We supply dispensing equipment to small electronics and appliance workshops. Their operators bond parts by hand with two-part glue: beads vary, and the glue gun stands idle while parts are changed. We need a benchtop glue-dispensing robot with two work tables, so that one can be loaded while the other is being glued.

Customers keep their fixtures, up to 180 mm wide and 140 mm deep. These bolt to M4 holes at 25 mm pitch and locate on two 4 mm dowels, 125 mm apart fore and aft. The glue comes in 50 ml, 4:1 cartridges with a throw-away 8 mm mixing tube and Luer needle. Cold rooms thicken it, so the mixing tube must be held at a set temperature of up to 50 °C. Operators change cartridges without tools.

The machine works single shifts indoors at 15 to 35 °C. Earthing and emergency stop follow EN 60204-1: the stop cuts drives, heat and glue pressure through two channels, and only a separate button restores them.

| Target | Value |
|---|---|
| Yearly volume | 200 |
| Build cost | at most €3,000 |
| Width × depth × height, head raised, without loose leads and hoses | at most 900 × 700 × 750 mm |
| Mass, for a two-person lift | at most 60 kg |
| Travel between end stops | 460 mm across, 300 mm fore and aft, 100 mm vertical |
| Speed | 500 mm/s horizontal, reached within 40 mm; 200 mm/s vertical |
| Payload | 8 kg on each table, 3 kg on the head |
| Repeatability | 0.05 mm |
| Part with fixture | up to 80 mm high |
| Loading position | fixture at least 80 mm in front of the needle |
| Supply | 230 V, 350 W; air at 6 bar, 7 bar at most |

# The design

**What the work asks of the axes**

Reaching 500 mm/s within 40 mm takes 0.5² / (2 × 0.04) = 3.1 m/s². A table with its saddle is estimated at 1.1 kg, so 9.1 kg moves with a full fixture. The cross axis carries an estimated 6.1 kg of carriage, vertical unit, head and gun, plus 3 kg of payload: again 9.1 kg. Each needs 9.1 × 3.1 = 28 N, and I allow 10 N for friction.

The vertical axis lifts about 5.6 kg, or 55 N. Its worst case is a tool jammed on a fixture, when the motor pushes with all it has.

**Loading one table while the other is glued**

| Choice | Taken | Rejected, and why |
|---|---|---|
| Fore-and-aft motion | each table moves under a fixed bridge | A bridge moving over fixed tables would sweep past the operator's hands, and neither fixture could come out alone |
| Bridge | beam on two columns | One column: the same beam, loaded 558 mm out, sags about ten times as much as one supported at both ends over 657 mm |
| Horizontal drives | toothed belt, 60 mm a turn | A 10 mm lead screw would turn at 3,000 rpm, where a stepper has little torque; the belt needs 500 rpm |
| Vertical drive | ball screw, 10 mm lead | A belt with the same motor gives 62 N in steady work, and the weight takes 55 N |
| Motors | open-loop steppers | Servos with encoders on four axes work against the €3,000 aim |

The tables are 200 mm wide at 260 mm centres. Their outer edges lie 230 mm from the middle, exactly half the cross travel. The needle stands 284 mm behind the deck's front edge, and a table's centre can come forward to 110 mm. A 140 mm fixture then clears the needle by 98 mm, with 5 mm kept free before the end stop.

**One belt drive, used three times**

All three belt axes share motor, 20-tooth pulley, idler, fork, jaw and tension block, which serves the cost aim. Torque of 1.2 N m on a 9.55 mm radius gives 125 N peak. I count on half in steady work, and on a third for the vertical screw, which turns faster.

| Axis | Needed | Motor gives, steady / peak |
|---|---|---|
| Y1, Y2, X | 38 N | 62 / 125 N |
| Z | 55 N weight + 11 N to accelerate at 2 m/s² | 225 / 675 N |

The belt is an open length whose ends meet in a toothed jaw, seven teeth each. It can therefore be joined on the bench and laid over both wheels. Two screws behind the fork tighten it. At 6,400 pulses a turn, one pulse is 60 / 6,400 = 0.009 mm, and full speed needs 53 kHz of the controller's 100 kHz. The vertical screw turns 20 times a second and would need 128 kHz at that setting, so its driver is set to 3,200 pulses, which takes 64 kHz.

Each table saddle dips under the skirts of its cover and rises outside them. The rails stay roofed without a slot in the top, where glue would fall in.

**A vertical axis that must not drop**

The ball screw runs back under load: 55 N on a 10 mm lead makes 55 × 0.01 / 2π = 0.09 N m. A spring-applied brake of 0.5 N m holds it when power goes. Motor and brake, 80 mm together, lie inside the 283 mm housing, which keeps the machine low.

If the tool jams, 675 N acts 171 mm in front of the beam's rail seats. Over rails 54 mm apart that is 675 × 171 / 54 = 2.1 kN a rail, or 1.1 kN on each of its two blocks. This must be held against the guide maker's ratings, as must the axial load on the screw's two fixed bearings. The bellows coupling is rated at 1.5 N m against the motor's 1.2.

The same 675 N can drive the needle into a hand, and operators load one table while it works over the other. An opening for an 80 mm part would let an arm through to the needle, 98 mm behind the fixture, so the guard needs interlocked screens: shut behind a table that is being loaded, shut in front of one being glued, and opened by hand for a new cartridge. Its reach distances, and what it adds to size, mass and cost, have to be worked out.

**Pushing two glues at 4:1**

The workshop has air, so a piston drives the cartridge. A 36 mm bore at 6 bar gives 1,018 mm² × 0.6 = 611 N. The plungers, 13 and 26 mm across, total 664 mm², so the glue sees 9.2 bar. Two rods on one piston keep the ratio fixed. After 9.6 mm of free travel, 85 mm of dose sweeps 56 ml, enough for a 50 ml cartridge.

The barrel's wall is thinnest at the thread reliefs, 1.8 mm. Hoop stress at 7 bar is 0.7 × 18 / 1.8 = 7 N/mm², where the alloy yields at about 240.

The cartridge turns on a bayonet ledge up to a pin, and a thumb screw locks it. The nozzle shroud sits on two dowels and two pairs of magnets. Reloading therefore needs fingers only; an ejector draws the piston back.

A slotted aluminium block round the mixing tube holds a 15 W heater. The block weighs about 0.1 kg: 0.1 × 900 × 30 / 15 = 180 s from 20 to 50 °C, losses apart. A 72 °C thermal fuse backs up the thermostat.

**Materials for 60 kg and 200 a year**

The two base side bars in steel would add 0.00226 m³ × 5,150 kg/m³ = 11.7 kg to an estimated 52 kg and break the mass limit. The frame is aluminium.

| Pieces | Material | Process, and what it asks |
|---|---|---|
| Beam, columns, Y beds, saddles, covers, Z body, fascia | 6063-T6 | extruded, then milled; constant section, with stock on precise seats |
| Base sides, cross members, foot bars, cheeks | 6061-T6 | stock bar, cut to length and drilled |
| Tables, Z slide, mounts, jaws, forks | 6061-T6 | milled |
| Skins, column covers, end plates | 5052-H32 | laser; flat |
| Floor, rear panel, brackets | galvanised steel | laser and bend |
| Air box | DC01, painted | laser and bend |
| Deck | 304 | laser; polished, to wipe clean |
| Barrel, cap, collar | 6061-T6 | turned |
| Piston; rods | acetal; 303 | turned |
| Tool plate | phenolic laminate | milled; insulates the warm end |
| Shroud, pendant rest | PA12 | powder printed; no mould to pay off |

Dowels locate the frame, beds, tables and head, so units come off and return without being lined up afresh.

**Leads that move, and a stop that stays stopped**

Bridge cables climb the left column. The Z cables and the gun's air tube pass through a chain of 38 mm bend radius. The heater's cable takes the vertical stroke in a rolling bend of 33.5 mm radius, about eight times its diameter.

Two relays in series feed the drivers, heater and air valve, one for each contact of the stop button. Without current the brake closes and the valve vents the barrel. A separate reset button restores power.

**Putting it together and getting back in**

Bolt up the base, add the floor with its electrics, then the deck. Build both Y units, the beam and the Z unit on the bench and set them on their dowels. The Z unit then gets its covers, cheeks and head plate. Lay chain and cables, and fit gun, tables and air box. Rear panel and fascia go on once the base is wired, and come off again for plugs and fuses. A hatch behind the beam reaches the X motor. The X belt is tightened through the left column, from inside the air box.

The pendant hangs on the outer side of the right column, with its grip between the two lips of a rest, which keep it from swinging. On the column's front, the vertical unit's housing would pass it by an estimated 7 mm at the right end of travel, and would catch a hand that reaches for it. Outside, the head stays 82 mm away.

**Check against the brief**

| Target | Verdict |
|---|---|
| 200 a year | not shown: the processes suit it, but machining and assembly hours have to be worked out |
| €3,000 | not costed; steppers, shared drive parts and printed plastics serve it, but parts and assembly must be priced before release |
| Size | met without the guard: about 823 × 592 × 642 mm, with its plug |
| 60 kg | to be tested; estimate 52 kg without the guard |
| Travel | met: 460, 300 and 100 mm; work keeps about 5 mm off the stops |
| Speed | to be tested; calculated forces leave a margin |
| Payload | to be tested; drive force suffices, guide ratings to be confirmed |
| 0.05 mm | to be tested |
| Customers' fixtures | met: hole grid and dowel holes; needle covers 180 × 140 mm |
| 80 mm part | met: the needle rises to 100 mm above the table |
| Loading position | met: 98 mm |
| Loading one table while the other is glued | missed: not safe until the guard is worked out |
| 350 W | met: 9.5 A × 24 V = 228 W drawn from the supply unit, which needs only 228 / 350 = 65 % efficiency; such units do better |
| Air, 7 bar | to be tested; the barrel is lightly stressed, but the cartridge then sees 713 N / 664 mm² = 10.7 bar, to be compared with its maker's limit |
| 50 °C | to be tested |
| Cartridge change | met: no tool |
| EN 60204-1 | missed for glue pressure: two relays cut the power, but the pressure hangs on one air valve, which can stick, so its second channel needs a second valve; the rest is to be tested |
| Single shifts at 15 to 35 °C | not shown: heat in the closed base, and the life of guides, belts and screw, have to be calculated |

Weak spots that stay open:

- At its lower stop the needle is 0.7 mm above the bare table. Running into the bumper there costs a needle, so the gun has to sit higher by more than the bumper gives.
- The steppers do not notice lost steps until the next homing. The program must home between fixtures, or the motors need encoders.
- No valve sits at the needle, so flow ends only as the barrel vents, and some glue may follow. The buyer has yet to say how much a bead may vary; that decides whether a shut-off valve is added.

The model below still has no guard and no second air valve, and that holds up release.

design.py (build123d, millimetres) builds the pieces and their assembly, and ends with product, the parts list, where each made piece names the folder of its shop programs. Its other words: bodies: what moves as one, the first standing still; joins: how the copies of a body hold; joints: a tree, each at 0 in the pose drawn; stops: copies that meet at the end of a range; loops: pins that close a linkage; couples: gears, screws, belts and cables; followers: pushed along until they touch; cables: drawn only; order: each copy with the way it comes from, and how far; show: about six seconds of the product at work; carries: the load of its use; yearly: how many are made in a year; spec: the ratings, loads, sizes and flows of such a product; drives: what moves each axis; tools: tool points with their payload. Part 1 of 4:

FILE: design.py
"""Benchtop dual-Y dispensing robot: two belt-driven tables under a bridge with a belt X and a ball-screw Z, and an air-driven two-part glue gun."""
import itertools
import math
from collections import defaultdict

from build123d import *


PX, NX, PY, NY, PZ, NZ = (1, 0, 0), (-1, 0, 0), (0, 1, 0), (0, -1, 0), (0, 0, 1), (0, 0, -1)


def pm(half, middle=0):
    """Two places, one on each side of a middle."""
    return [middle - half, middle + half]


def row(count, pitch, middle=0):
    return [middle + (k - (count - 1) / 2) * pitch for k in range(count)]


# Stock and screws
THIN, SHEET, THICK, PLATE = 0.91, 1.52, 1.9, 3.04
BEND_R = 1.6
PITCH = {3: 0.5, 4: 0.7, 5: 0.8, 6: 1, 8: 1.25}
CLEAR = {3: 3.4, 4: 4.5, 5: 5.5, 6: 6.6, 8: 9}
COUNTERBORE = {3: 6.1, 4: 7.8, 5: 9.5, 6: 11}
CAP_HEAD = {3: 5.5, 4: 7, 5: 8.5, 6: 10}  # ISO 4762
KEY = {3: 2.5, 4: 3, 5: 4, 6: 5}
SMALL_KEY = {3: 2, 4: 2.5, 5: 3}
SUNK_HEAD = 2.24  # ISO 10642, times the thread
TIGHT, EASY, DOWEL_LEAD = -0.02, 0.02, 0.3  # reamed holes against their dowels, and the lead-in
G18, G18_PITCH = 9.73, 0.907  # G1/8
CLINCH_HOLE, STUD_HOLE, TAG_T = 4.2, 4, 0.8  # self-clinching M3 nuts and standoffs, M4 studs; ring terminals
CLIP_T, CLIP_W, CLIP_REACH = 1.2, 10, 8  # nylon P-clips: band, and from the cable's side to the screw

# Base; heights count from its underside, depths from the deck's front edge
FOOT_H, FOOT_D, FOOT_X = 20, 38, 268
BASE_HALF, BASE_DEPTH, BASE_H, SIDE_T = 328.5, 520, 114.3, 19.05
INNER = BASE_HALF - SIDE_T
DECK_Z, DECK_GAP = FOOT_H + BASE_H, 1.5
BAR_W, BAR_H, BAR_SCREWS = 38.1, 19.05, pm(10)
CROSS_YS, CROSS_Z = row(3, 198, 218), BASE_H - SHEET - BAR_H / 2
BAR_DOWEL_IN = 8
FOOT_YS, FOOT_Z = [27, 490], THICK + BAR_H / 2
FLOOR_SCREWS, FLOOR_LIP, FLOOR_VENTS = row(3, 200), 14, (row(24, 12), 235)
REAR_SCREWS = pm(BASE_HALF - SIDE_T / 2), [28, 100]
NOSE, NOSE_LOW, APRON, APRON_H, SLOPE, FASCIA_WALL = 47, 60, 34, 44, 31, 3
FASCIA_PORTS = [(-5, 105), (-41.5, 66), (-28.5, 5.5)]
SKIN_SCREWS = [55, 235, 385], [28, 86]
BUTTON_XS, STOP_X, BUTTON_DOWN = [-128, 116, 167, 269], 218, 26
BUTTON_HOLE, STOP_HOLE = 19.2, 16.2
ROCKER_X, SOCKET_X, PANEL_Z = 212, -221, 25
ROCKER_CUT, BOOT_END = (28.7, 22.2), -40
SOCKET_SHELL, SOCKET_CUT, JACKS = (19.3, 10.7), (20.5, 11.4), pm(12.5)  # D-shell size E, IEC 60807

# Electrics on the floor and the rear panel
SUPPLY_AT, SUPPLY_SCREWS = (225, 300), (pm(25), pm(75))
FILTER_AT, FILTER_SCREWS = (245, 440), (pm(32), 0)
DRIVER_XS, DRIVER_Y, DRIVER_SCREWS = row(4, 92, -90), 335, (0, pm(56))
CONTROLLER_AT, CONTROLLER_SCREWS = (-190, 150), (pm(80), pm(40))
BOARD_AT, BOARD_L, BOARD_W, BOARD_T, BOARD_SCREWS, STANDOFF_H = (30, 117), 170, 130, 1.6, (row(3, 80), pm(60)), 10
AXES = ["Z", "X", "Y1", "Y2"]
BOARD_PLUGS = {"supply": (74, 40), "Z driver": (-45, 57), "X driver": (-30, 57), "Y1 driver": (-72, 47), "Y2 driver": (-72, 33),
               "valve": (-72, 5), "heater": (-56, 5), "brake": (-40, 5), "fan": (74, -35), "controller": (-74, -33),
               **{f"{axis} home": (x, -55) for axis, x in zip(AXES, row(4, 14, -42))},
               **{f"button {k + 1}": (x, -55) for k, x in enumerate(row(4, 11, 28))}, "stop": (62, -55)}
FAN_AT, FAN_SCREWS = (0, 62), (pm(25), pm(25))
INLET_AT, INLET_CUT, INLET_SCREWS = (260, 70), (27.5, 32), pm(20)
EARTH_AT, FLOOR_EARTH_AT, DECK_EARTH_AT, SIDE_EARTH_AT = (205, 70), (150, 438), (130, 350), (410, 60)
FASCIA_EARTH_AT, FASCIA_RIB_H = (150, -23, 8.5), 13
MAINS_D, MAINS_RUNS = 6, [(80, [85, 215, 350]), (50, [85, 125])]  # to the rocker and back: height on the right side, and its clips

# Columns
COLUMN_T, COLUMN_D, COLUMN_H, COLUMN_WEB, COLUMN_FLANGE = 25, 90, 461, 12, 10
COLUMN_Y = BASE_DEPTH - COLUMN_D / 2
COLUMN_BOLTS, COLUMN_DOWELS, COLUMN_DOWEL_IN = (pm(25), [35, 98]), (0, [30, 103]), 10
COLUMN_COVER_SCREWS = pm(40), [20, 150, 280, 440]
COLUMN_CAP_SCREWS = 19.5, pm(40)
LOW_WINDOW, HIGH_WINDOW = (0, 67, 58, 30), (11, 414, 42, 36)  # middle y and z, width, height
VALVE_LEAD_AT, KEY_WINDOW = (-14, 385), (-24, 411, 16, 26)
PEG_Y, PEG_Z, PEG_D, PEG_L, PEG_HEAD = 435, 378, 6, 22.3, 10
PEG_STUD, PEG_FOOT, PEG_FOOT_H, PEG_HEAD_H = 8, 11, 2, 3
REST_Z, REST_W, REST_H, REST_T, REST_FOOT, REST_SCREWS = 217, 13, 30, 4, 6, (0, 0, pm(8))

# Every axis has x along its travel and z up from the face behind its rails. Inside
PAD, WEB, CHANNEL, SHOULDER = 8, 3, 14.2, 1
RAIL_W, RAIL_H, RAIL_PITCH, RAIL_SINK, RAIL_Y = 12, 8, 25, 4.5, 27  # miniature rail, size 12
BLOCK_TOP, BLOCK_W, BLOCK_DEEP, BLOCK_ACROSS = PAD + 13, 27, 3.5, pm(10)
LONG_BLOCK, SHORT_BLOCK = (45.4, 32.4, pm(10)), (34.7, 21.7, pm(7.5))  # length, steel length, holes
MOTOR, MOTOR_L, MOTOR_FLANGE, MOTOR_HOLES, PILOT, SHAFT, SHAFT_L = 56.4, 56, 5, 23.57, 38.1, 8, 21  # NEMA 23
MOTOR_SOCKET = MOTOR / 2 + 6
BELT_PITCH, BELT_W, BELT_Z, TEETH = 3, 15, 16, 20  # HTD 3M
PITCH_R = TEETH * BELT_PITCH / math.tau
LAND_R, BACK_R = PITCH_R - 0.38, PITCH_R + 0.8
PULLEY_L, PULLEY_FLANGE = 18, 23
CARRIAGE_TOP, TUNNEL, TUNNEL_HALF, CARRIAGE_SINK, CARRIAGE_DOWEL_IN = 28, 24.5, 13.4, 4, 5
JAW_LOW, JAW_FACE = BELT_Z - BELT_W / 2, 9.2
JAW_L, JAW_BACK, JAW_GROOVE, JAW_SCREWS, JAW_DOWEL_IN = 42, -0.5, 2.38, (pm(15), 3.7), 5
JAW_TEETH = row(JAW_L // BELT_PITCH, BELT_PITCH)
YOKE_OUTSIDE, YOKE_INSIDE, YOKE_LOW, YOKE_SCREWS = (-5.5, 13), (-1.3, 10.3), 4.2, pm(9)
FORK_TIP, FORK_MOUTH, FORK_BACK, FORK_HALF, FORK_GAP, FORK_LIP = 6, 13, 21, 14, 20.2, 3
FORK_TOP, FORK_SCREWS = WEB + FORK_LIP + FORK_GAP, (-17, pm(4))
TAKE_UP, TENSION_T, TENSION_HALF, TENSION_H, TENSION_PULL, TENSION_HOLD = 5, 10, 26, 14, pm(8), pm(20.5)
BUMPER_D, BUMPER_H, BUMPER_Z = 10, 12, 23.5
STOP_L, STOP_T, STOP_FOOT, STOP_SCREW = 20, 8, 7, 14
FLAG_L, FLAG_Y, FLAG_Z, FLAG_BEND, FLAG_SCREWS = 22, 32, 24.5, 1, [-6, -12.5]
SWITCH_REACH, SWITCH_SCREWS, SWITCH_SOCKET = 18, (-9, pm(3.5)), 17

# Y axes
Y_APART, Y_MIDDLE, Y_TRAVEL, Y_POSE = 260, 260, 300, 24
Y_LENGTH, Y_HALF, Y_EAVE, Y_CROWN, Y_SKIRT, Y_EDGE = 510, 60, 30, 2, 12.5, 4
Y_RAIL_L, Y_MOTOR, Y_IDLER, Y_LEAD_HOLE = 370, 210, -207, -243
BED_PORTS, COVER_PORTS, PORT_R = (pm(44.5), 9), (pm(55), 26.5), 3.2
BED_SCREWS, BED_DOWEL_AT, BED_DOWEL_IN = pm(54), (12, 54), 5
SADDLE_L, SADDLE_HALF, SADDLE_WALL, SADDLE_LOW, SADDLE_TOP = 80, 70, 8, 5.5, 37
TABLE_W, TABLE_D, TABLE_T = 200, 160, 8
TABLE_SCREWS, TABLE_GRID = (pm(30), pm(SADDLE_HALF - SADDLE_WALL / 2)), (row(5, 25), row(7, 25))
TABLE_DOWELS, FIXTURE_DOWELS = (0, TABLE_SCREWS[1]), (pm(62.5), 0)

# X axis
X_HEIGHT, X_FACE, X_TRAVEL, X_POSE = 431, 463, 460, -125
BEAM_HALF, BEAM_LIP, BEAM_BACK, BEAM_WALL = 50, 19, X_FACE - BASE_DEPTH, 4
BEAM_PORTS, BEAM_DOWELS = (pm(41), [-14, -40]), (pm(44), [PAD / 2])
X_RAIL_L, X_MOTOR, X_IDLER, X_BLOCKS = 575, 294, -291, pm(25)
HATCH_X, HATCH_L, HATCH_W, HATCH_LAP, HATCH_SCREWS = 270, 116, 94, 4, (pm(39, 265), pm(41))
COVER_HALF, COVER_T, COVER_CROWN = 40, 2, 2
X_COVER_Z, X_COVER_L, X_COVER_SCREWS = X_FACE - BASE_DEPTH + COLUMN_D, 706, (pm(349), pm(15.5))
CARRIAGE_L, ARM_Y, ARM_T, ARM_TOP = 96, 45.5, 8, 54  # the arms carry Z past the front of the X cover
ARM_SCREWS, OVERRUN = pm(17) + pm(39.5), 7

# Drag chain
LINK, LINK_H, LINK_W, LINK_INSIDE, LINK_TURN = 20, 20, 38, 30, 30
CHAIN_X, CHAIN_Y, CHAIN_LOWER, CHAIN_UPPER = -267, 490, 19, 10
CHAIN_EAR, CHAIN_SCREWS = 23, pm(13.5)
CHAIN_SLOT = -297, 34, 18, 17
BRACKET_W, BRACKET_DROP, BRACKET_BEND, BRACKET_SCREWS = 36, 32, 3, pm(8)

# Z axis; its x points up from the lower end of the body
Z_FOOT, Z_LENGTH, Z_HALF, Z_WALL, Z_LIP, Z_CAP = 288, 283, 50, 6, 38, 8
Z_DOWN, Z_UP = 10, 90
Z_COVER_Z, Z_SKIRT, Z_COVER_SCREWS, LUG = 68, 55, (5, pm(15)), 10
Z_CAP_SCREWS, Z_CAP_DOWELS, Z_DOWEL_IN = [(-47, 30), (47, 30), (-8, 4), (8, 4)], (pm(20), PAD / 2), 4
Z_RAIL_L, Z_RAIL_AT, Z_RAIL_Y, Z_BLOCKS = 185, 97.5, 29, [35, 76]
SCREW_Z, SCREW_D, LEAD = 37, 12, 10
NUT_D, NUT_L, NUT_FLANGE, NUT_HOLES = 24, 30, 8, pm(11.3)
NUT_RELIEF_D, NUT_RELIEF_DEEP = 9, 2.5
SLIDE_LOW, SLIDE_HIGH, SLIDE_HALF, SLIDE_TOP, SLIDE_SINK, WING_LOW = 22, 91, 43.2, 53, 5, 40
BEARING_AT, BEARING_L, BEARING_HALF, BEARING_SCREWS, RETAINER_SCREWS = 145, 15, 14, pm(7), pm(10.5)
BEARING_FOOT, BEARING_PLAY = PAD - 1.5, 0.15
FIXED_SEAT, FLOATING_SEAT, FLOATING_W, NIP, END_FLOAT = 22, 16, 5, 0.1, 1  # bearings 6900 and 688
COUPLING_AT, MOUNT_AT, MOUNT_T, MOUNT_HALF, MOUNT_SCREWS = 167, 193, 8, 29, pm(7) + pm(17)
Z_FLAG_Y, Z_BUMPER_Y, BRAKE_L = -37, (30, 24.5), 24
Z_SWITCH_AT, Z_WINDOW = SLIDE_HIGH + Z_UP + SWITCH_REACH, (268, 32, 20, 23)
CHEEK_W, CHEEK_D, CHEEK_Y, CHEEK_TOP, CHEEK_SCREWS = 12.7, 25.4, 47.5, 209, [32, 54, 76]
CHEEK_DOWEL_X, CHEEK_DOWEL_IN = 43, 9
HEAD_W, HEAD_L, HEAD_T, HEAD_LOW = 108, 198, 10, 16
HEAD_BACK = SLIDE_TOP + CHEEK_D
HEAD_SCREWS, HEAD_GRID = (row(4, 35, 146.5), pm(CHEEK_Y)), (row(4, 30, 89), pm(15))
HEAD_DOWELS, HEAD_DOWEL_IN = (25, pm(20)), 6
HEATER_LEAD_D, GROOVE_Y, GROOVE_TOP, GROOVE_W = 4, -35.5, 200, 5
LOOP_FIXED, LOOP_MOVING, LOOP_X = (160, -32), (185, 35), 105  # the heater's cable: its clips on cover and head plate, and the middle of its bend
LOOP_SLOT, CLIP_SEAT = (186, LOOP_FIXED[1], 32, 9), 70.4

# Glue gun; z is the height over the bench, and the barrel's axis is the origin
GUN_OUT = 29
TOOL_W, TOOL_T, TOOL_LOW, TOOL_TOP, TOOL_SLOTS, TOOL_SLOT = 80, 8, 221, 453, [298, 323], (60, 4.4)
TOOL_CHAMFER, TOOL_SOCKET_AT, TOOL_SOCKET_EAR = 11, (18, 270), -17
TOOL_DOWELS = HEAD_DOWELS[1], Z_FOOT + HEAD_DOWELS[0]
TOOL_SCREWS = pm(15), [Z_FOOT + x for x in HEAD_GRID[0][1::2]]
TOOL_LEAD_AT, TOOL_SPARE_AT = (33, 279), (-27, 425)
CLAMP_Z, CLAMP_H, CLAMP_SCREWS, SADDLE_SCREWS, STRAP_T, EAR_T = 442, 10, pm(33), pm(24), 4, 9
BARREL_D, BORE_D, BARREL_LOW, BARREL_TOP = 43, 36, 395, 528
WAIST_D, WAIST = 42, pm(CLAMP_H / 2 + 0.05, CLAMP_Z)  # the saddle lies in it and sets the needle's height
THREAD_D, THREAD_PITCH, RELIEF_D, RELIEF_L = 42, 1.5, 39.6, 3
CAP_D, CAP_LOW, CAP_TOP, CAP_ROOF, GASKET_T = 47, 506, 538, 530, 2.4
COLLAR_D, COLLAR_NECK, COLLAR_LOW, COLLAR_FLARE, COLLAR_TOP = 53, 46, 375, 391, 406
LEDGE_D, LEDGE_Z, BAYONET_D, BAYONET_H, NOTCH_W, NOTCH_TURN = 43.6, 384, 50, 4.2, 20, 55
EAR_W, LOCK_PIN_D, LOCK_PIN_L = 19.4, 2, 12
LOCK_PIN_AT, GUIDE_TOP, GUIDE_HOLES, GUIDE_VENT = (21.2, (EAR_W + LOCK_PIN_D) / 2), 393, [6.6, 13], (0, 17.5)
THUMB_Z, GUN_TURN = 381, -10
PISTON_L, SEAL_UP, SEAL_ROOT, SEAL_W = 40, 34, 32.6, 2.7
ROD_DS, ROD_L, ROD_STUD, ROD_XS = [6.35, 12.7], 99, 9.5, [-14, 7]
PISTON_LOW, PLUNGER_Z = CAP_ROOF - GASKET_T - PISTON_L, 379  # just loaded: the piston is drawn back and the cartridge full
SEAL_Z, ROD_LOW = PISTON_LOW + SEAL_UP, PISTON_LOW - ROD_L
GLUES = ["Hardener", "Resin"]
CARTRIDGE_LOW, CHAMBERS = 282, [(ROD_XS[0], 15, 13), (ROD_XS[1], 29, 26)]  # 50 ml, 4:1: place, outside, bore
MIXER_CAP, MIXER_LOW, NEEDLE_TIP = 267, 208, 190
MIXER_D, LUER_COLLAR = 8, 10  # Luer lock, ISO 80369-7
SHROUD_TOP, SHROUD_HIP, SHROUD_TIP, SHROUD_FRONT, SHROUD_FACET, SHROUD_SIDE = 264, 231, 194, -9, 15, 10
SHROUD_MAGNETS, SHROUD_DOWELS, SHROUD_DOWEL_IN, MAGNET_D, MAGNET_T = (pm(34), 241), (pm(34), 257), 4, 6, 3
HEATER_LOW, HEATER_TOP, HEATER_HALF, HEATER_GAP, HEATER_SCREWS = 226, 252, 26, 2, (pm(10), 238)
HEATER_FRONT, HEATER_AT, SENSOR_AT, CUT_OUT_AT = -4, (20, 17), (10, 14), (-10, 14)

# Air box; its origin is the lower front corner at the column
BOX_W, BOX_D, BOX_H, BOX_LOW = 75, 96, 200, 279
BOX_MIDDLE, GAUGE_Z, NEEDLE_VALVE_Z, REGULATOR_Z = -39, 149, 101, 49
OUTLETS, AIR_INLET = [(-19, 56), (-55, 28)], (-47, 26)
VALVE_AT, EJECTOR_AT, VENT_PORT = (-46, 70), (-18, 66), (0, -20, 14)
BOX_SCREWS, BOX_TAB = (-66.5, [10, 84]), 14

# Pendant; it hangs by the top of its loop outside the right column, and its grip lies in a rest
PENDANT_FRONT, PENDANT_BACK, PENDANT_TOP, PENDANT_LOW = -22, 5, -13, -216
PENDANT_WIDE, PENDANT_GRIP, PENDANT_LOOP_T, SCREEN = 60, 41, 6, (0, -52, 78, 57)
KEY_XS, TOP_KEY_Z, JOG_ZS, NUMBER_ZS, KEY_W = row(4, 17), -93, row(3, 13.4, -121.5), row(4, 11.3, -164.5), 14.5
FERRITE_D, FERRITE_L, FERRITE_NECK, LEAD_D, PLUG_L = 21, 50, 7, 6, 27


# Features that the pieces share

def frame(origin, x, z):
    return Location(Plane(origin=origin, x_dir=x, z_dir=z))


def spots(way, xs, ys, zs):
    """A place at each crossing of the coordinates, on a face that looks along way."""
    lists = [v if isinstance(v, list) else [v] for v in (xs, ys, zs)]
    return [frame(p, PY if way[0] else PX, way) for p in itertools.product(*lists)]


def within(outer, inner):
    return [a * b for a in outer for b in inner]


def outline(points):
    """A polygon; a third number rounds that corner."""
    if sum(a[0] * b[1] - a[1] * b[0] for a, b in zip(points, points[1:] + points[:1])) < 0:
        points = points[::-1]
    with BuildSketch() as sketch:
        Polygon(*[p[:2] for p in points], align=None)
        for x, y, radius in (p for p in points if len(p) == 3):
            fillet(sketch.vertices().sort_by_distance((x, y))[0], radius)
    return sketch.sketch


def both_sides(half):
    return half + [(-p[0], *p[1:]) for p in half[::-1] if p[0]]


def crowned(half, low, eave, crown, corner=0):
    """A rectangle with an arched top."""
    with BuildSketch() as sketch:
        with BuildLine():
            Polyline((-half, eave), (-half, low), (half, low), (half, eave))
            ThreePointArc((half, eave), (0, eave + crown), (-half, eave))
        make_face()
        if corner:
            fillet(sketch.vertices().group_by(Axis.Y)[-1], corner)
    return sketch.sketch


def bent(a, b, t, r=BEND_R):
    """Sheet folded square: the outer corner is the origin, the legs reach to x = a and y = b."""
    u, v = math.copysign(t, a), math.copysign(t, b)
    return outline([(0, 0, r + t), (a, 0), (a, v), (u, v, r), (u, b), (0, b)])


def along_x(sketch, start, end, mode=Mode.ADD):
    extrude(Plane.YZ.offset(start) * sketch, end - start, dir=PX, mode=mode)


def along_y(sketch, start, end, mode=Mode.ADD):
    extrude(Plane.XZ.offset(-start) * sketch, end - start, dir=PY, mode=mode)


def along_z(sketch, start, end, mode=Mode.ADD):
    extrude(Plane.XY.offset(start) * sketch, end - start, dir=PZ, mode=mode)


def turned(points, mode=Mode.ADD):
    revolve(Plane.XZ * outline(points), Axis.Z, mode=mode)


def rounded(x, y, w, h, r):
    with BuildSketch() as sketch:
        with Locations((x, y)):
            RectangleRounded(w, h, r)
    return sketch.sketch


def block(x0, x1, y0, y1, z0, z1, mode=Mode.ADD):
    with Locations(((x0 + x1) / 2, (y0 + y1) / 2, (z0 + z1) / 2)):
        Box(abs(x1 - x0), abs(y1 - y0), abs(z1 - z0), mode=mode)


def pads(places, w, h, height, mode=Mode.ADD):
    with Locations(*places):
        Box(w, h, height, align=(Align.CENTER, Align.CENTER, Align.MIN), mode=mode)


def posts(places, d, height):
    with Locations(*places):
        Cylinder(d / 2, height, align=(Align.CENTER, Align.CENTER, Align.MIN))


def holes(places, d, depth):
    with Locations(*places):
        Cylinder(d / 2, depth, align=(Align.CENTER, Align.CENTER, Align.MAX), mode=Mode.SUBTRACT)


def tapped(places, m, depth):
    """Blind threads; the tap drill goes three pitches further."""
    holes(places, m, depth)
    holes(places, round(m - PITCH[m], 1), depth + 3 * PITCH[m])


def counterbored(places, m, depth, sink):
    holes(places, CLEAR[m], depth)
    holes(places, COUNTERBORE[m], sink)


def lead_in(places, d, size=0.5):
    with Locations(*places):
        Cone(d / 2, d / 2 + size, size, align=(Align.CENTER, Align.CENTER, Align.MAX), mode=Mode.SUBTRACT)


def countersunk(places, m, depth):
    holes(places, CLEAR[m], depth)
    lead_in(places, CLEAR[m], (SUNK_HEAD * m - CLEAR[m]) / 2)


def dowel_holes(places, d, depth, fit=EASY):
    holes(places, d + fit, depth)
    lead_in(places, d + fit, DOWEL_LEAD)


def dowel_seats(places, d, depth, fit=TIGHT):
    """Blind seats; the dowel is pressed down to the step where the reamer stopped."""
    dowel_holes(places, d, depth, fit)
    holes(places, d - 0.2, depth + 0.3 * d + 0.7)


def clip_screw(d, z=0):
    return frame((d / 2 + CLIP_REACH, 0, z), PX, PZ)


def hexagon(flats):
    with BuildSketch() as sketch:
        RegularPolygon(flats / 2, 6, major_radius=False)
    return sketch.sketch


def rail_holes(length, middle=0):
    return row((length - 10) // RAIL_PITCH + 1, RAIL_PITCH, middle)


def block_screws(kind, xs, rail_y, z):
    return within(spots(PZ, xs, pm(rail_y), z), spots(PZ, kind[2], BLOCK_ACROSS, 0))


# Where the units stand
BASE = Pos(0, 0, FOOT_H)
ON_SLOPE = Pos(0, 0, BASE_H) * Rot(SLOPE, 0, 0) * Pos(0, -BUTTON_DOWN, 0)
Y_FRAMES = [frame((x, Y_MIDDLE, DECK_Z), PY, PZ) for x in pm(Y_APART / 2)]
X_FRAME = frame((0, X_FACE, X_HEIGHT), PX, NY)
Z_FRAME = frame((X_POSE, X_FACE - ARM_TOP, Z_FOOT), PZ, NY)
GUN_Y = X_FACE - ARM_TOP - HEAD_BACK - HEAD_T - TOOL_T - GUN_OUT
GUN = Pos(X_POSE, GUN_Y, 0)
BOX = Pos(-BASE_HALF - COLUMN_T - SHEET, BASE_DEPTH - BOX_D, BOX_LOW)
BOX_MOUNTS = [y + BOX_D - COLUMN_D / 2 for y in COLUMN_COVER_SCREWS[0]], [z + FOOT_H - BOX_LOW for z in COLUMN_COVER_SCREWS[1][2:]]
BOX_LEAD_AT, BOX_WINDOW = ((y + BOX_D - COLUMN_D / 2, z + FOOT_H - BOX_LOW, *size) for y, z, *size in (VALVE_LEAD_AT, KEY_WINDOW))
Z_ARMS = pm(ARM_Y, X_HEIGHT - Z_FOOT)
Y_STOP, Y_SWITCH = (Y_TRAVEL + SADDLE_L) / 2 + BUMPER_H, -(Y_TRAVEL + SADDLE_L) / 2 - SWITCH_REACH
X_STOP, X_SWITCH = (X_TRAVEL + CARRIAGE_L) / 2 + BUMPER_H, -(X_TRAVEL + CARRIAGE_L) / 2 - SWITCH_REACH
TENSION_BACK = FORK_BACK + TAKE_UP + TENSION_T / 2
BED_DOWELS = [y - Y_MIDDLE + BED_DOWEL_AT[0] for y in CROSS_YS[::2]], BED_DOWEL_AT[1]
MOTOR_TURN = {"X": Rot(0, 0, 0), "Y": Rot(0, 0, -90)}  # each socket faces open room
MAINS_CLIPS = [frame((0, y, z), NZ, NX) for z, ys in MAINS_RUNS for y in ys]
COLUMN_SIDE = BASE_HALF + COLUMN_T + SHEET
PEG, REST = frame((COLUMN_SIDE, PEG_Y, PEG_Z), PY, PX), Pos(COLUMN_SIDE, PEG_Y, REST_Z) * Rot(0, 0, 90)
PENDANT = Pos(COLUMN_SIDE + 13, PEG_Y, PEG_Z + PEG_D / 2) * Rot(0, 0, 90) * Pos(0, -PENDANT_LOOP_T / 2, 0)
COVER_CLIP, HEAD_CLIP = frame((*LOOP_FIXED, CLIP_SEAT), PY, PZ), frame((*LOOP_MOVING, 0), NY, NZ)

# The chain's links, from the beam round to the Z housing
HEADINGS = [0] * CHAIN_LOWER + row(180 // LINK_TURN, LINK_TURN, 90) + [180] * (CHAIN_UPPER + 1)
PINS = list(itertools.accumulate((Vector(LINK, 0, 0).rotate(Axis.Y, -a) for a in HEADINGS[:-1]), initial=Vector(CHAIN_X, CHAIN_Y, X_HEIGHT + BEAM_HALF + LINK_H / 2)))
LINKS = [Pos(p) * Rot(0, -a, 0) for p, a in zip(PINS, HEADINGS)]
BRACKET = Pos(PINS[-1].X - CHAIN_EAR, X_FACE - ARM_TOP, PINS[-1].Z - LINK_H / 2)
BRACKET_REACH = CHAIN_Y - X_FACE + ARM_TOP
BRACKET_HOLES = spots(PY, BRACKET_SCREWS, 0, 10 - BRACKET_DROP)


# Base

def bar_bolts(x, way):
    return (spots(way, x, [y + d for y in CROSS_YS for d in BAR_SCREWS], CROSS_Z)
            + spots(way, x, [y + d for y in FOOT_YS for d in BAR_SCREWS], FOOT_Z))


def base_side():
    block(0, SIDE_T, 0, BASE_DEPTH, 0, BASE_H)
    counterbored(bar_bolts(SIDE_T, PX), 6, SIDE_T, 7)
    holes(spots(PX, SIDE_T, [COLUMN_Y + y for y in COLUMN_BOLTS[0]], COLUMN_BOLTS[1]), 6, SIDE_T)
    dowel_seats(spots(PX, SIDE_T, COLUMN_Y, COLUMN_DOWELS[1]), 5, COLUMN_DOWEL_IN)
    dowel_holes(spots(NX, 0, CROSS_YS, CROSS_Z), 5, SIDE_T)
    tapped(spots(PX, SIDE_T, *SKIN_SCREWS), 4, 10)
    tapped(spots(PY, SIDE_T / 2, BASE_DEPTH, REAR_SCREWS[1]), 4, 10)


def make_base_side_right():
    with BuildPart() as side:
        base_side()
        holes(spots(PX, SIDE_T, *SIDE_EARTH_AT), 4, SIDE_T)  # the frame's earth, masked for anodising
        holes(within(MAINS_CLIPS, [clip_screw(MAINS_D)]), 4, SIDE_T)
    return side.part


def make_base_side_left():
    y, z, w, h = LOW_WINDOW
    with BuildPart() as side:
        base_side()
        along_x(rounded(COLUMN_Y + y, z, w, h, 7), 0, SIDE_T, Mode.SUBTRACT)  # cable way
        mirror(about=Plane.YZ, mode=Mode.REPLACE)
    return side.part


def cross_bar():
    block(-INNER, INNER, -BAR_W / 2, BAR_W / 2, -BAR_H / 2, BAR_H / 2)
    tapped(spots(PX, INNER, BAR_SCREWS, 0) + spots(NX, -INNER, BAR_SCREWS, 0), 6, 15)


def make_cross_member():
    with BuildPart() as member:
        cross_bar()
        tapped(spots(PZ, [x + d for x in pm(Y_APART / 2) for d in BED_SCREWS], 0, BAR_H / 2), 4, 12)
        dowel_seats(spots(PZ, pm(Y_APART / 2, -BED_DOWEL_AT[1]), BED_DOWEL_AT[0], BAR_H / 2), 4, BED_DOWEL_IN)
        dowel_holes(spots(PX, INNER, 0, 0) + spots(NX, -INNER, 0, 0), 5, BAR_DOWEL_IN, TIGHT)
        holes(spots(PZ, pm(Y_APART / 2, -FLAG_Y), Y_MIDDLE + Y_LEAD_HOLE - CROSS_YS[0], BAR_H / 2), 9, BAR_H)  # home switch leads
    return member.part


def make_foot_bar():
    with BuildPart() as bar:
        cross_bar()
        holes(spots(NZ, pm(FOOT_X), 0, -BAR_H / 2), 8, BAR_H)
        tapped(spots(NZ, FLOOR_SCREWS, 0, -BAR_H / 2), 4, 10)
    return bar.part


def on_floor(at, screws, z=THICK, way=PZ):
    return within(spots(PZ, *at, 0), spots(way, *screws, z))


def floor_nuts():
    units = (FILTER_AT, FILTER_SCREWS), ((DRIVER_XS, DRIVER_Y), DRIVER_SCREWS), (CONTROLLER_AT, CONTROLLER_SCREWS)
    return [place for unit in units for place in on_floor(*unit, 0, NZ)]


def make_floor():
    half, start, end = INNER - 0.5, FOOT_YS[0] + 25, FOOT_YS[1] - 25
    with BuildPart() as floor:
        along_z(rounded(0, BASE_DEPTH / 2, 2 * half - 12, BASE_DEPTH - 1, 3), 0, THICK)
        for way in (-1, 1):  # stiffening lips
            along_y(Pos(way * half, 0) * bent(-way * 20, FLOOR_LIP, THICK), start, end)
        holes(spots(PZ, FLOOR_SCREWS, FOOT_YS, THICK) + on_floor(SUPPLY_AT, SUPPLY_SCREWS), CLEAR[4], THICK)
        holes(spots(PZ, pm(FOOT_X), FOOT_YS, THICK), CLEAR[8], THICK)
        holes(floor_nuts() + on_floor(BOARD_AT, BOARD_SCREWS), CLINCH_HOLE, THICK)
        holes(spots(PZ, *FLOOR_EARTH_AT, THICK), STUD_HOLE, THICK)
        with BuildSketch():  # air inlet
            with Locations(*[(x, FLOOR_VENTS[1]) for x in FLOOR_VENTS[0]]):
                SlotOverall(36, 4, rotation=90)
        extrude(amount=THICK, mode=Mode.SUBTRACT)
    return floor.part


def make_deck():
    with BuildPart() as deck:
        along_z(rounded(0, BASE_DEPTH / 2, 2 * (INNER - DECK_GAP), BASE_DEPTH - 0.6, 1), 0, SHEET)
        for x in pm(Y_APART / 2):  # under the Y beds
            along_z(rounded(x - 3, Y_MIDDLE + Y_MOTOR, MOTOR + 10, MOTOR + 4, 3), 0, SHEET, Mode.SUBTRACT)
            holes(spots(PZ, [x + d for d in BED_SCREWS], CROSS_YS, SHEET), CLEAR[4], SHEET)
            holes(spots(PZ, x - BED_DOWELS[1], [Y_MIDDLE + y for y in BED_DOWELS[0]], SHEET), CLEAR[4], SHEET)
            holes(spots(PZ, x - FLAG_Y, Y_MIDDLE + Y_LEAD_HOLE, SHEET), 10, SHEET)
        holes(spots(PZ, *DECK_EARTH_AT, SHEET), STUD_HOLE, SHEET)
    return deck.part


def on_rear(at, xs=0, zs=0):
    return within([Pos(at[0], 0, at[1])], spots(PY, xs, SHEET, zs))


def make_rear_panel():
    top = BASE_H - SHEET
    with BuildPart() as panel:
        along_y(rounded(0, (top - 5) / 2, 2 * BASE_HALF, top - 5, 2), 0, SHEET)
        along_x(Pos(SHEET, top) * bent(-14, -20, SHEET), 1 - INNER, INNER - 1)  # the deck's rear edge lies on this lip
        holes(on_rear((0, 0), *REAR_SCREWS) + on_rear(FAN_AT, *FAN_SCREWS) + on_rear(EARTH_AT), CLEAR[4], SHEET)
        holes(on_rear(INLET_AT, INLET_SCREWS), CLINCH_HOLE, SHEET)
        along_y(rounded(*INLET_AT, *INLET_CUT, 1.5), 0, SHEET, Mode.SUBTRACT)
        with BuildSketch(Plane.XZ):  # fan guard
            for x in row(8, 7):
                with Locations((FAN_AT[0] + x, FAN_AT[1])):
                    SlotOverall(2 * round(math.sqrt(28 ** 2 - x ** 2)), 4.5, rotation=90)
        extrude(amount=-SHEET, mode=Mode.SUBTRACT)
    return panel.part


def nose_outline(back):
    brow = BASE_H - NOSE * math.tan(math.radians(SLOPE))
    return outline([(back, 0), (back, BASE_H), (0, BASE_H), (-NOSE, brow, 7), (-NOSE, NOSE_LOW, 12), (-APRON, APRON_H, 10), (-APRON, 0, 3.5)])


def fascia_screws(x, way):
    return [at for y, z in FASCIA_PORTS for at in spots(way, x, y, z)]


def make_fascia():
    with BuildPart() as fascia:
        with BuildSketch(Plane.YZ):
            add(nose_outline(20))
            offset(amount=-FASCIA_WALL, kind=Kind.INTERSECTION, mode=Mode.SUBTRACT)
            Rectangle(40, 2 * BASE_H + 2, align=(Align.MIN, Align.CENTER), mode=Mode.SUBTRACT)
            with Locations(*FASCIA_PORTS):
                Circle(4.2)
        extrude(amount=BASE_HALF, both=True)
        block(-BASE_HALF, BASE_HALF, FASCIA_WALL - APRON, FASCIA_EARTH_AT[1], FASCIA_WALL, FASCIA_RIB_H)  # takes the earth screw
        tapped(spots(PY, *FASCIA_EARTH_AT), 4, 6.5)
        tapped(fascia_screws(BASE_HALF, PX) + fascia_screws(-BASE_HALF, NX), 4, 10)
        holes(within([ON_SLOPE], spots(PZ, BUTTON_XS, 0, 0)), BUTTON_HOLE, FASCIA_WALL + 1)
        holes(within([ON_SLOPE], spots(PZ, STOP_X, 0, 0)), STOP_HOLE, FASCIA_WALL + 1)
        along_y(rounded(ROCKER_X, PANEL_Z, *ROCKER_CUT, 1.3), -APRON, FASCIA_WALL - APRON, Mode.SUBTRACT)
        along_y(rounded(SOCKET_X, PANEL_Z, *SOCKET_CUT, 2), -APRON, FASCIA_WALL - APRON, Mode.SUBTRACT)
        holes(spots(NY, [SOCKET_X + x for x in JACKS], -APRON, PANEL_Z), 3, FASCIA_WALL)
    return fascia.part


def make_side_skin():
    with BuildPart() as skin:
        along_x(nose_outline(BASE_DEPTH - COLUMN_D - 0.5), 0, SHEET)
        holes(fascia_screws(SHEET, PX) + spots(PX, SHEET, *SKIN_SCREWS), CLEAR[4], SHEET)
    return skin.part


# Columns

def beam_end(x, way, places=BEAM_PORTS):
    return spots(way, x, [X_FACE - COLUMN_Y - z for z in places[1]], [X_HEIGHT - FOOT_H + y for y in places[0]])


def column():
    half, inside = COLUMN_D / 2, COLUMN_D / 2 - COLUMN_FLANGE
    along_z(Rot(0, 0, -90) * outline(both_sides([(half, 0, 1), (half, COLUMN_T, 0.5), (inside, COLUMN_T, 0.5), (inside, COLUMN_WEB, 1)])), 0, COLUMN_H)
    holes(spots(PX, COLUMN_WEB, *COLUMN_BOLTS) + beam_end(COLUMN_WEB, PX), CLEAR[6], COLUMN_WEB)
    dowel_holes(spots(NX, 0, *COLUMN_DOWELS) + beam_end(0, NX, BEAM_DOWELS), 5, COLUMN_WEB)
    tapped(spots(PX, COLUMN_T, *COLUMN_COVER_SCREWS), 3, 8)
    tapped(spots(PZ, *COLUMN_CAP_SCREWS, COLUMN_H), 3, 8)
    tapped(spots(NY, X_COVER_SCREWS[0][1] - BASE_HALF, -half, [X_HEIGHT - FOOT_H + z for z in X_COVER_SCREWS[1]]), 3, 8)


def pendant_screws(x):
    """The peg's place and those of the rest's screws, in the column's front flange."""
    y = PEG_Y - COLUMN_Y
    return spots(PX, x, y, PEG_Z - FOOT_H), spots(PX, x, y, [REST_Z - FOOT_H + z for z in REST_SCREWS[2]])


def make_column_right():
    with BuildPart() as right:
        column()
        tapped(pendant_screws(COLUMN_T)[0], 5, PEG_STUD + 1.5)
        tapped(pendant_screws(COLUMN_T)[1], 4, 9.5)
    return right.part


def make_column_left():
    with BuildPart() as left:
        column()
        for window in (LOW_WINDOW, HIGH_WINDOW):  # cable ways
            along_x(rounded(*window, 7), 0, COLUMN_WEB, Mode.SUBTRACT)
        holes(spots(PX, COLUMN_WEB, X_FACE - COLUMN_Y - PAD - 2, X_HEIGHT - FOOT_H + FLAG_Y - 1), 9, COLUMN_WEB)
        holes(spots(PX, COLUMN_WEB, X_FACE - COLUMN_Y - BELT_Z, [X_HEIGHT - FOOT_H + y for y in TENSION_PULL]), 9, COLUMN_WEB)  # key to the belt's screws
        mirror(about=Plane.YZ, mode=Mode.REPLACE)
    return left.part


def column_cover():
    along_x(rounded(0, COLUMN_H / 2, COLUMN_D, COLUMN_H, 1), 0, SHEET)
    holes(spots(PX, SHEET, *COLUMN_COVER_SCREWS), CLEAR[3], SHEET)


def make_column_cover_right():
    with BuildPart() as cover:
        column_cover()
        holes(pendant_screws(SHEET)[0], CLEAR[5], SHEET)
        holes(pendant_screws(SHEET)[1], CLEAR[4], SHEET)
    return cover.part


def make_column_cover_left():
    with BuildPart() as cover:
        column_cover()
        holes(spots(PX, SHEET, *VALVE_LEAD_AT), 12, SHEET)
        along_x(rounded(*KEY_WINDOW, 4), 0, SHEET, Mode.SUBTRACT)  # a ball-end key tightens the X belt from inside the air box
        mirror(about=Plane.YZ, mode=Mode.REPLACE)
    return cover.part


def make_column_cap():
    with BuildPart() as cap:
        along_z(rounded((COLUMN_T + SHEET) / 2, 0, COLUMN_T + SHEET, COLUMN_D, 1), 0, SHEET)
        holes(spots(PZ, *COLUMN_CAP_SCREWS, SHEET), CLEAR[3], SHEET)
    return cap.part


def make_pendant_peg():
    with BuildPart() as peg:
        turned([(0, -PEG_STUD), (1.9, -PEG_STUD), (2.5, 0.6 - PEG_STUD), (2.5, -2), (1.9, -2), (1.9, 0),
                (PEG_FOOT / 2, 0), (PEG_FOOT / 2, PEG_FOOT_H), (PEG_D / 2, PEG_FOOT_H), (PEG_D / 2, PEG_L - PEG_HEAD_H),
                (PEG_HEAD / 2, PEG_L - PEG_HEAD_H), (PEG_HEAD / 2, PEG_L - 0.5), (PEG_HEAD / 2 - 0.5, PEG_L), (0, PEG_L)])
    return peg.part


def make_pendant_rest():  # it holds the hung pendant's grip off the column, and its two lips keep it from swinging
    grip = REST.inverse() * PENDANT * Pos(0, PENDANT_BACK, (PENDANT.inverse() * REST * Pos(0, -30, 0)).position.Z)
    side = PENDANT_GRIP + 0.6
    with BuildPart() as rest:
        along_y(rounded(0, 0, REST_W, REST_H, 3), -50, 0)
        with Locations(grip):
            Box(4 * PENDANT_GRIP, 2 * PENDANT_GRIP, 2 * REST_H, align=(Align.CENTER, Align.MAX, Align.CENTER), mode=Mode.SUBTRACT)
        extrude(grip * outline(both_sides([(side, 0, 3), (side, -11), (side + 2, -14), (side + REST_T, -14), (side + REST_T, REST_T, 4)])),
                REST_H / 2 + 3, both=True)
        holes(spots(PY, *REST_SCREWS), CLEAR[4], REST_FOOT)
        holes(within([Pos(0, -REST_FOOT, 0)], spots(PY, *REST_SCREWS)), COUNTERBORE[4], 50)
    return rest.part


# What the three belt axes share

def pad_line(edge):
    """The rail face from +y to -y: two pads, the belt's channel, and the master rail's shoulder."""
    datum = -RAIL_Y - RAIL_W / 2
    return [(edge, PAD), (CHANNEL, PAD), (CHANNEL, WEB), (-CHANNEL, WEB), (-CHANNEL, PAD), (datum, PAD), (datum, PAD + SHOULDER), (-edge, PAD + SHOULDER)]


def belt_axis_holes(rail, motor, idler, stop, switch):
    holes(spots(PZ, rail_holes(rail), pm(RAIL_Y), PAD) + within([Pos(switch, FLAG_Y, 0)], spots(PZ, *SWITCH_SCREWS, PAD)), 3, PAD)
    holes(spots(PZ, idler - TENSION_BACK, TENSION_HOLD, PAD), 4, PAD)
    holes(spots(PZ, pm(stop + STOP_SCREW), -RAIL_Y, PAD), 5, PAD)
    holes(spots(PZ, pm(MOTOR_HOLES, motor), pm(MOTOR_HOLES), PAD), 5, PAD)  # NEMA 23 flange
    holes(spots(PZ, motor, 0, PAD), PILOT + 0.1, PAD)


def tunnel_line():
    """A carriage's underside from -y to +y: room for the belt and its jaw."""
    return [(-TUNNEL_HALF, BLOCK_TOP), (-TUNNEL_HALF, TUNNEL, 1), (TUNNEL_HALF, TUNNEL, 1), (TUNNEL_HALF, BLOCK_TOP)]


def carriage_holes(length, blocks):
    counterbored(block_screws(LONG_BLOCK, blocks, RAIL_Y, CARRIAGE_TOP), 3, CARRIAGE_TOP - BLOCK_TOP, CARRIAGE_SINK)
    countersunk(spots(PZ, *JAW_SCREWS, CARRIAGE_TOP), 3, CARRIAGE_TOP - TUNNEL)
    dowel_holes(spots(NZ, 0, JAW_SCREWS[1], TUNNEL), 3, CARRIAGE_TOP - TUNNEL)
    tapped(spots(NX, -length / 2, [FLAG_Y + y for y in FLAG_SCREWS], FLAG_Z), 3, 6)


def yoke_screws():
    return spots(NY, YOKE_SCREWS, YOKE_OUTSIDE[0], BELT_Z)


def make_belt_jaw():
    with BuildPart() as jaw:
        block(-JAW_L / 2, JAW_L / 2, JAW_BACK, JAW_FACE, JAW_LOW, TUNNEL)
        holes(spots(PZ, JAW_TEETH, JAW_FACE, TUNNEL), JAW_GROOVE, TUNNEL)  # HTD 3M teeth
        tapped(spots(PZ, *JAW_SCREWS, TUNNEL), 3, 7.5)
        dowel_holes(spots(PZ, 0, JAW_SCREWS[1], TUNNEL), 3, JAW_DOWEL_IN, TIGHT)
    return jaw.part


def make_belt_yoke():
    with BuildPart() as yoke:  # its set screws, at 0.2 N m, bear on the jaw's back and squeeze the belt's ends into the teeth
        block(-JAW_L / 2, JAW_L / 2, *YOKE_OUTSIDE, YOKE_LOW, JAW_LOW + BELT_W)
        block(-JAW_L / 2, JAW_L / 2, *YOKE_INSIDE, JAW_LOW - 0.3, TUNNEL, Mode.SUBTRACT)
        holes(yoke_screws(), 3, YOKE_INSIDE[0] - YOKE_OUTSIDE[0])
    return yoke.part


def make_idler_fork():
    with BuildPart() as fork:  # the pin is pressed down to the anvil; shims and idler drop over it, and the cap closes the fork
        block(-FORK_BACK, FORK_TIP, -FORK_HALF, FORK_HALF, WEB, WEB + FORK_LIP)
        block(-FORK_BACK, -FORK_MOUTH, -FORK_HALF, FORK_HALF, WEB, FORK_TOP)
        dowel_holes(spots(PZ, 0, 0, WEB + FORK_LIP), 5, FORK_LIP, TIGHT)
        holes(spots(NX, -FORK_BACK, TENSION_PULL, BELT_Z), 4, FORK_BACK - FORK_MOUTH)
        tapped(spots(PZ, *FORK_SCREWS, FORK_TOP), 3, 6)
    return fork.part


def make_fork_cap():
    with BuildPart() as cap:
        along_z(rounded((FORK_TIP - FORK_BACK) / 2, 0, FORK_TIP + FORK_BACK, 2 * FORK_HALF, 1.5), 0, PLATE)
        dowel_holes(spots(NZ, 0, 0, 0), 5, PLATE)
        countersunk(spots(PZ, *FORK_SCREWS, PLATE), 3, PLATE)
    return cap.part


def make_tension_block():
    with BuildPart() as anchor:
        along_z(rounded(0, 0, TENSION_T, 2 * TENSION_HALF - 0.4, 1), PAD, PAD + TENSION_H)
        holes(spots(PZ, 0, TENSION_HOLD, PAD + TENSION_H), CLEAR[4], TENSION_H)
        holes(spots(NX, -TENSION_T / 2, TENSION_PULL, BELT_Z), CLEAR[4], TENSION_T)
    return anchor.part


def make_stop_block():
    with BuildPart() as stop:  # it lies against the rail's shoulder, which keeps it from turning
        block(0, STOP_L, -RAIL_W / 2, RAIL_W / 2, PAD, PAD + STOP_FOOT)
        block(0, STOP_T, -RAIL_W / 2, RAIL_W / 2, PAD, CARRIAGE_TOP)
        holes(spots(PZ, STOP_SCREW, 0, PAD + STOP_FOOT), CLEAR[5], STOP_FOOT)
        holes(spots(NX, 0, 0, BUMPER_Z), 4, STOP_T)
    return stop.part


def make_flag():
    with BuildPart() as flag:
        along_z(Pos(0, THIN / 2) * bent(-FLAG_L, -17, THIN, FLAG_BEND), -3.5, 3.5)
        block(-FLAG_L, -6, -THIN / 2, THIN / 2, -7.5, 0)
        holes(spots(PX, 0, FLAG_SCREWS, 0), CLEAR[3], THIN)
    return flag.part


# Y units

def make_y_bed():
    port, rib = BED_PORTS[0][1], 2.2
    side = [(Y_HALF, 0), (Y_HALF, Y_EDGE, 0.5), (port + rib, Y_EDGE, 1), (port + rib, PAD)]
    with BuildPart() as bed:
        along_x(outline(side + pad_line(port) + [(-p[0], *p[1:]) for p in side[::-1]]), -Y_LENGTH / 2, Y_LENGTH / 2)
        posts(spots(PX, -Y_LENGTH / 2, *BED_PORTS), 2 * PORT_R, Y_LENGTH)
        belt_axis_holes(Y_RAIL_L, Y_MOTOR, Y_IDLER, Y_STOP, Y_SWITCH)
        holes(spots(PZ, Y_LEAD_HOLE, FLAG_Y, PAD), 9, PAD)
        countersunk(spots(PZ, [y - Y_MIDDLE for y in CROSS_YS], BED_SCREWS, Y_EDGE), 4, Y_EDGE)
        dowel_holes(spots(NZ, *BED_DOWELS, 0), 4, Y_EDGE)
        tapped(spots(PX, Y_LENGTH / 2, *BED_PORTS) + spots(NX, -Y_LENGTH / 2, *BED_PORTS), 3, 8)
    return bed.part


def make_y_cover():
    with BuildPart() as cover:
        along_x(crowned(Y_HALF, Y_SKIRT, Y_EAVE, Y_CROWN, 1), -Y_LENGTH / 2, Y_LENGTH / 2)
        along_x(crowned(COVER_PORTS[0][1], 0, Y_EAVE - 1.2, Y_CROWN - 0.3), -Y_LENGTH / 2, Y_LENGTH / 2, Mode.SUBTRACT)
        block(-Y_LENGTH / 2, Y_LENGTH / 2, 2 - Y_HALF, Y_HALF - 2, 0, COVER_PORTS[1], Mode.SUBTRACT)
        posts(spots(PX, -Y_LENGTH / 2, *COVER_PORTS), 2 * PORT_R, Y_LENGTH)
        pads(spots(PZ, 0, *COVER_PORTS), Y_LENGTH, 2 * PORT_R, PORT_R)
        tapped(spots(PX, Y_LENGTH / 2, *COVER_PORTS) + spots(NX, -Y_LENGTH / 2, *COVER_PORTS), 3, 8)
    return cover.part


def end_plate_screws():
    return spots(PX, PLATE, *BED_PORTS) + spots(PX, PLATE, *COVER_PORTS)


def make_y_end_plate():
    with BuildPart() as plate:
        along_x(crowned(Y_HALF, 0.2, Y_EAVE, Y_CROWN, 1), 0, PLATE)
        holes(end_plate_screws(), CLEAR[3], PLATE)
    return plate.part


def make_y_saddle():
    inner = SADDLE_HALF - SADDLE_WALL
    side = [(46, BLOCK_TOP, 2), (49, 18, 2), (49, SADDLE_LOW, 2), (SADDLE_HALF, SADDLE_LOW, 1), (SADDLE_HALF, SADDLE_TOP), (inner, SADDLE_TOP),
            (inner, Y_SKIRT - 1.5, 1), (55.5, Y_SKIRT - 1.5, 1), (55.5, 18.5, 2), (46, CARRIAGE_TOP, 2)]
    with BuildPart() as saddle:
        along_x(outline(tunnel_line() + both_sides(side)), -SADDLE_L / 2, SADDLE_L / 2)
        carriage_holes(SADDLE_L, 0)
        tapped(spots(PZ, *TABLE_SCREWS, SADDLE_TOP), 4, 10)
        dowel_seats(spots(PZ, *TABLE_DOWELS, SADDLE_TOP), 4, CARRIAGE_DOWEL_IN)
    return saddle.part


def make_table():
    with BuildPart() as table:
        along_z(rounded(0, 0, TABLE_D, TABLE_W, 3), 0, TABLE_T)
        counterbored(spots(PZ, *TABLE_SCREWS, TABLE_T), 4, TABLE_T, 4.4)
        holes(spots(PZ, *TABLE_GRID, TABLE_T), 4, TABLE_T)  # M4 for fixtures
        dowel_holes(spots(PZ, *FIXTURE_DOWELS, TABLE_T), 4, TABLE_T)
        dowel_holes(spots(NZ, *TABLE_DOWELS, 0), 4, TABLE_T)
    return table.part

# Bridge

def make_beam():
    lip = BEAM_HALF - BEAM_WALL
    side = [(BEAM_HALF, BEAM_BACK, 1), (BEAM_HALF, BEAM_LIP, 2), (lip, BEAM_LIP, 1)]
    slot_x, slot_l, slot_w, slot_d = CHAIN_SLOT
    with BuildPart() as beam:
        along_x(outline(side + pad_line(lip) + [(-p[0], *p[1:]) for p in side[::-1]]), -BASE_HALF, BASE_HALF)
        along_x(outline(both_sides([(lip, BEAM_BACK + BEAM_WALL, 2), (lip, 0, 2)])), -BASE_HALF, BASE_HALF, Mode.SUBTRACT)  # motor and cable chamber
        posts(spots(PX, -BASE_HALF, *BEAM_PORTS), 12, 2 * BASE_HALF)
        belt_axis_holes(X_RAIL_L, X_MOTOR, X_IDLER, X_STOP, X_SWITCH)
        tapped(spots(PX, BASE_HALF, *BEAM_PORTS) + spots(NX, -BASE_HALF, *BEAM_PORTS), 6, 15)
        dowel_holes(spots(PX, BASE_HALF, *BEAM_DOWELS) + spots(NX, -BASE_HALF, *BEAM_DOWELS), 5, COLUMN_DOWEL_IN, TIGHT)
        along_z(rounded(HATCH_X, 0, HATCH_L - 2 * HATCH_LAP, MOTOR + 4, 5), BEAM_BACK, BEAM_BACK + BEAM_WALL, Mode.SUBTRACT)  # for the motor, its plug and two fingers
        holes(spots(NZ, *HATCH_SCREWS, BEAM_BACK), 3, BEAM_WALL)
        along_y(rounded(slot_x, X_FACE - CHAIN_Y, slot_l, slot_w, 5), BEAM_HALF - slot_d, BEAM_HALF, Mode.SUBTRACT)
        tapped(spots(PY, CHAIN_X - CHAIN_EAR, BEAM_HALF, [X_FACE - CHAIN_Y + z for z in CHAIN_SCREWS]), 3, 7)
    return beam.part


def make_motor_hatch():
    with BuildPart() as hatch:
        along_z(rounded(HATCH_X, 0, HATCH_L, HATCH_W, 3), -SHEET, 0)
        holes(spots(PZ, *HATCH_SCREWS, 0), CLEAR[3], SHEET)
    return hatch.part


def make_x_cover():
    with BuildPart() as cover:
        along_x(crowned(COVER_HALF, 0, COVER_T, COVER_CROWN, 1), -X_COVER_L / 2, X_COVER_L / 2)
        holes(spots(PX, X_COVER_L / 2, pm(31), COVER_T + 1.2), 1.6, X_COVER_L)  # a fine line near each edge
        counterbored(spots(PZ, *X_COVER_SCREWS, COVER_T + COVER_CROWN), 3, COVER_T + COVER_CROWN, 0.8)
    return cover.part


def make_x_carriage():
    outer, inner = ARM_Y + ARM_T / 2, ARM_Y - ARM_T / 2
    with BuildPart() as carriage:
        along_x(outline(tunnel_line() + both_sides([(outer, BLOCK_TOP, 1), (outer, ARM_TOP), (inner, ARM_TOP), (inner, CARRIAGE_TOP, 0.5)])), -CARRIAGE_L / 2, CARRIAGE_L / 2)
        for x in pm(CARRIAGE_L / 2):  # clear of the pulleys while a bumper gives
            along_z(rounded(x, 0, 2 * OVERRUN, 2 * FORK_HALF + 3, 5.2), 0, CARRIAGE_TOP, Mode.SUBTRACT)
        carriage_holes(CARRIAGE_L, X_BLOCKS)
        tapped(spots(PZ, ARM_SCREWS, pm(ARM_Y), ARM_TOP), 4, 9.5)
        dowel_seats(spots(PZ, 0, pm(ARM_Y), ARM_TOP), 4, CARRIAGE_DOWEL_IN)
    return carriage.part


def make_chain_bracket():
    with BuildPart() as bracket:
        along_x(bent(BRACKET_REACH + LINK_W / 2 + 1, -BRACKET_DROP, PLATE, BRACKET_BEND), -BRACKET_W / 2, BRACKET_W / 2)
        holes(within(BRACKET_HOLES, [Pos(0, 0, PLATE)]), CLEAR[4], PLATE)
        holes(spots(PZ, 0, [BRACKET_REACH + y for y in CHAIN_SCREWS], 0), 3, PLATE)
    return bracket.part


# Z unit

def z_cap_screws(x, way):
    return [at for y, z in Z_CAP_SCREWS for at in spots(way, x, y, z)]


def z_back_screws(z):
    return spots(NZ, BEARING_AT + BEARING_L / 2, BEARING_SCREWS, z), spots(NZ, MOUNT_AT + MOUNT_T / 2, MOUNT_SCREWS, z)


def arm_screws(z):
    return spots(PZ, Z_ARMS, ARM_SCREWS, z)


def make_z_body():
    inner, datum = Z_HALF - Z_WALL, Z_RAIL_Y + RAIL_W / 2
    with BuildPart() as body:
        along_x(outline(both_sides([(Z_HALF, 0, 1), (Z_HALF, Z_LIP, 3), (inner, Z_LIP, 1), (inner, PAD)])), 0, Z_LENGTH)
        block(0, Z_LENGTH, datum, inner, PAD, PAD + SHOULDER)  # the master rail's shoulder
        along_z(rounded(BEARING_AT + BEARING_L / 2, 0, BEARING_L + 11, 2 * BEARING_HALF + BEARING_PLAY, 5.2), BEARING_FOOT, PAD, Mode.SUBTRACT)  # locates the bearing block
        holes(spots(PZ, rail_holes(Z_RAIL_L, Z_RAIL_AT), pm(Z_RAIL_Y), PAD), 3, PAD)
        holes(within([Pos(Z_SWITCH_AT, Z_FLAG_Y, 0) * Rot(0, 0, 180)], spots(PZ, *SWITCH_SCREWS, PAD)), 3, PAD)
        counterbored(arm_screws(PAD + SHOULDER), 4, PAD + SHOULDER, SHOULDER)
        dowel_holes(spots(NZ, Z_ARMS, 0, 0), 4, PAD)
        holes(within([Z_FRAME.inverse() * BRACKET], BRACKET_HOLES), 4, PAD)
        countersunk(z_back_screws(0)[0], 5, PAD)
        countersunk(z_back_screws(0)[1], 4, PAD)
        dowel_holes(spots(PZ, MOUNT_AT + MOUNT_T / 2, 0, PAD), 3, PAD)
        along_z(rounded(*Z_WINDOW, 5), 0, PAD + SHOULDER, Mode.SUBTRACT)
        tapped(z_cap_screws(0, NX) + z_cap_screws(Z_LENGTH, PX), 3, 9)
        dowel_holes(spots(NX, 0, *Z_CAP_DOWELS), 3, Z_DOWEL_IN + 0.5)
    return body.part


def z_cover_screws(z):
    return spots(PZ, [Z_COVER_SCREWS[0], Z_LENGTH - Z_COVER_SCREWS[0]], Z_COVER_SCREWS[1], z)


def make_z_cover():
    with BuildPart() as cover:
        along_x(crowned(COVER_HALF, Z_SKIRT, Z_COVER_Z + COVER_T, COVER_CROWN, 4), 0.2, Z_LENGTH - 0.2)
        along_x(outline(both_sides([(COVER_HALF - COVER_T, 0), (COVER_HALF - COVER_T, Z_COVER_Z, 2)])), 0, Z_LENGTH, Mode.SUBTRACT)
        counterbored(z_cover_screws(Z_COVER_Z + COVER_T + COVER_CROWN), 3, COVER_T + COVER_CROWN, 0.8)
        # behind the head plate the heater's cable comes out and is clipped on a flat
        along_z(rounded(*LOOP_SLOT, 3.5), Z_COVER_Z - 1, HEAD_BACK, Mode.SUBTRACT)
        along_z(rounded(*LOOP_FIXED, CLIP_W + 2, 34, 3.5), CLIP_SEAT, HEAD_BACK, Mode.SUBTRACT)
        holes([COVER_CLIP * clip_screw(HEATER_LEAD_D)], CLEAR[4], CLIP_SEAT - Z_COVER_Z)
    return cover.part


def make_z_top_cap():
    front, edge = Z_COVER_Z + COVER_T + COVER_CROWN, COVER_HALF + 0.4
    with BuildPart() as cap:
        along_x(outline(both_sides([(Z_HALF, 0, 1), (Z_HALF, Z_LIP + 2, 2), (edge, Z_LIP + 11, 7), (edge, front - 5, 2), (edge - 5, front, 2)])), -Z_CAP, 0)
        along_x(rounded(0, Z_COVER_Z - 3.5, 44, 7, 1), 0, LUG)  # takes the cover's screws
        holes(spots(PZ, *Z_COVER_SCREWS, Z_COVER_Z), 3, 7)
        countersunk(z_cap_screws(-Z_CAP, NX), 3, Z_CAP)
    return cap.part
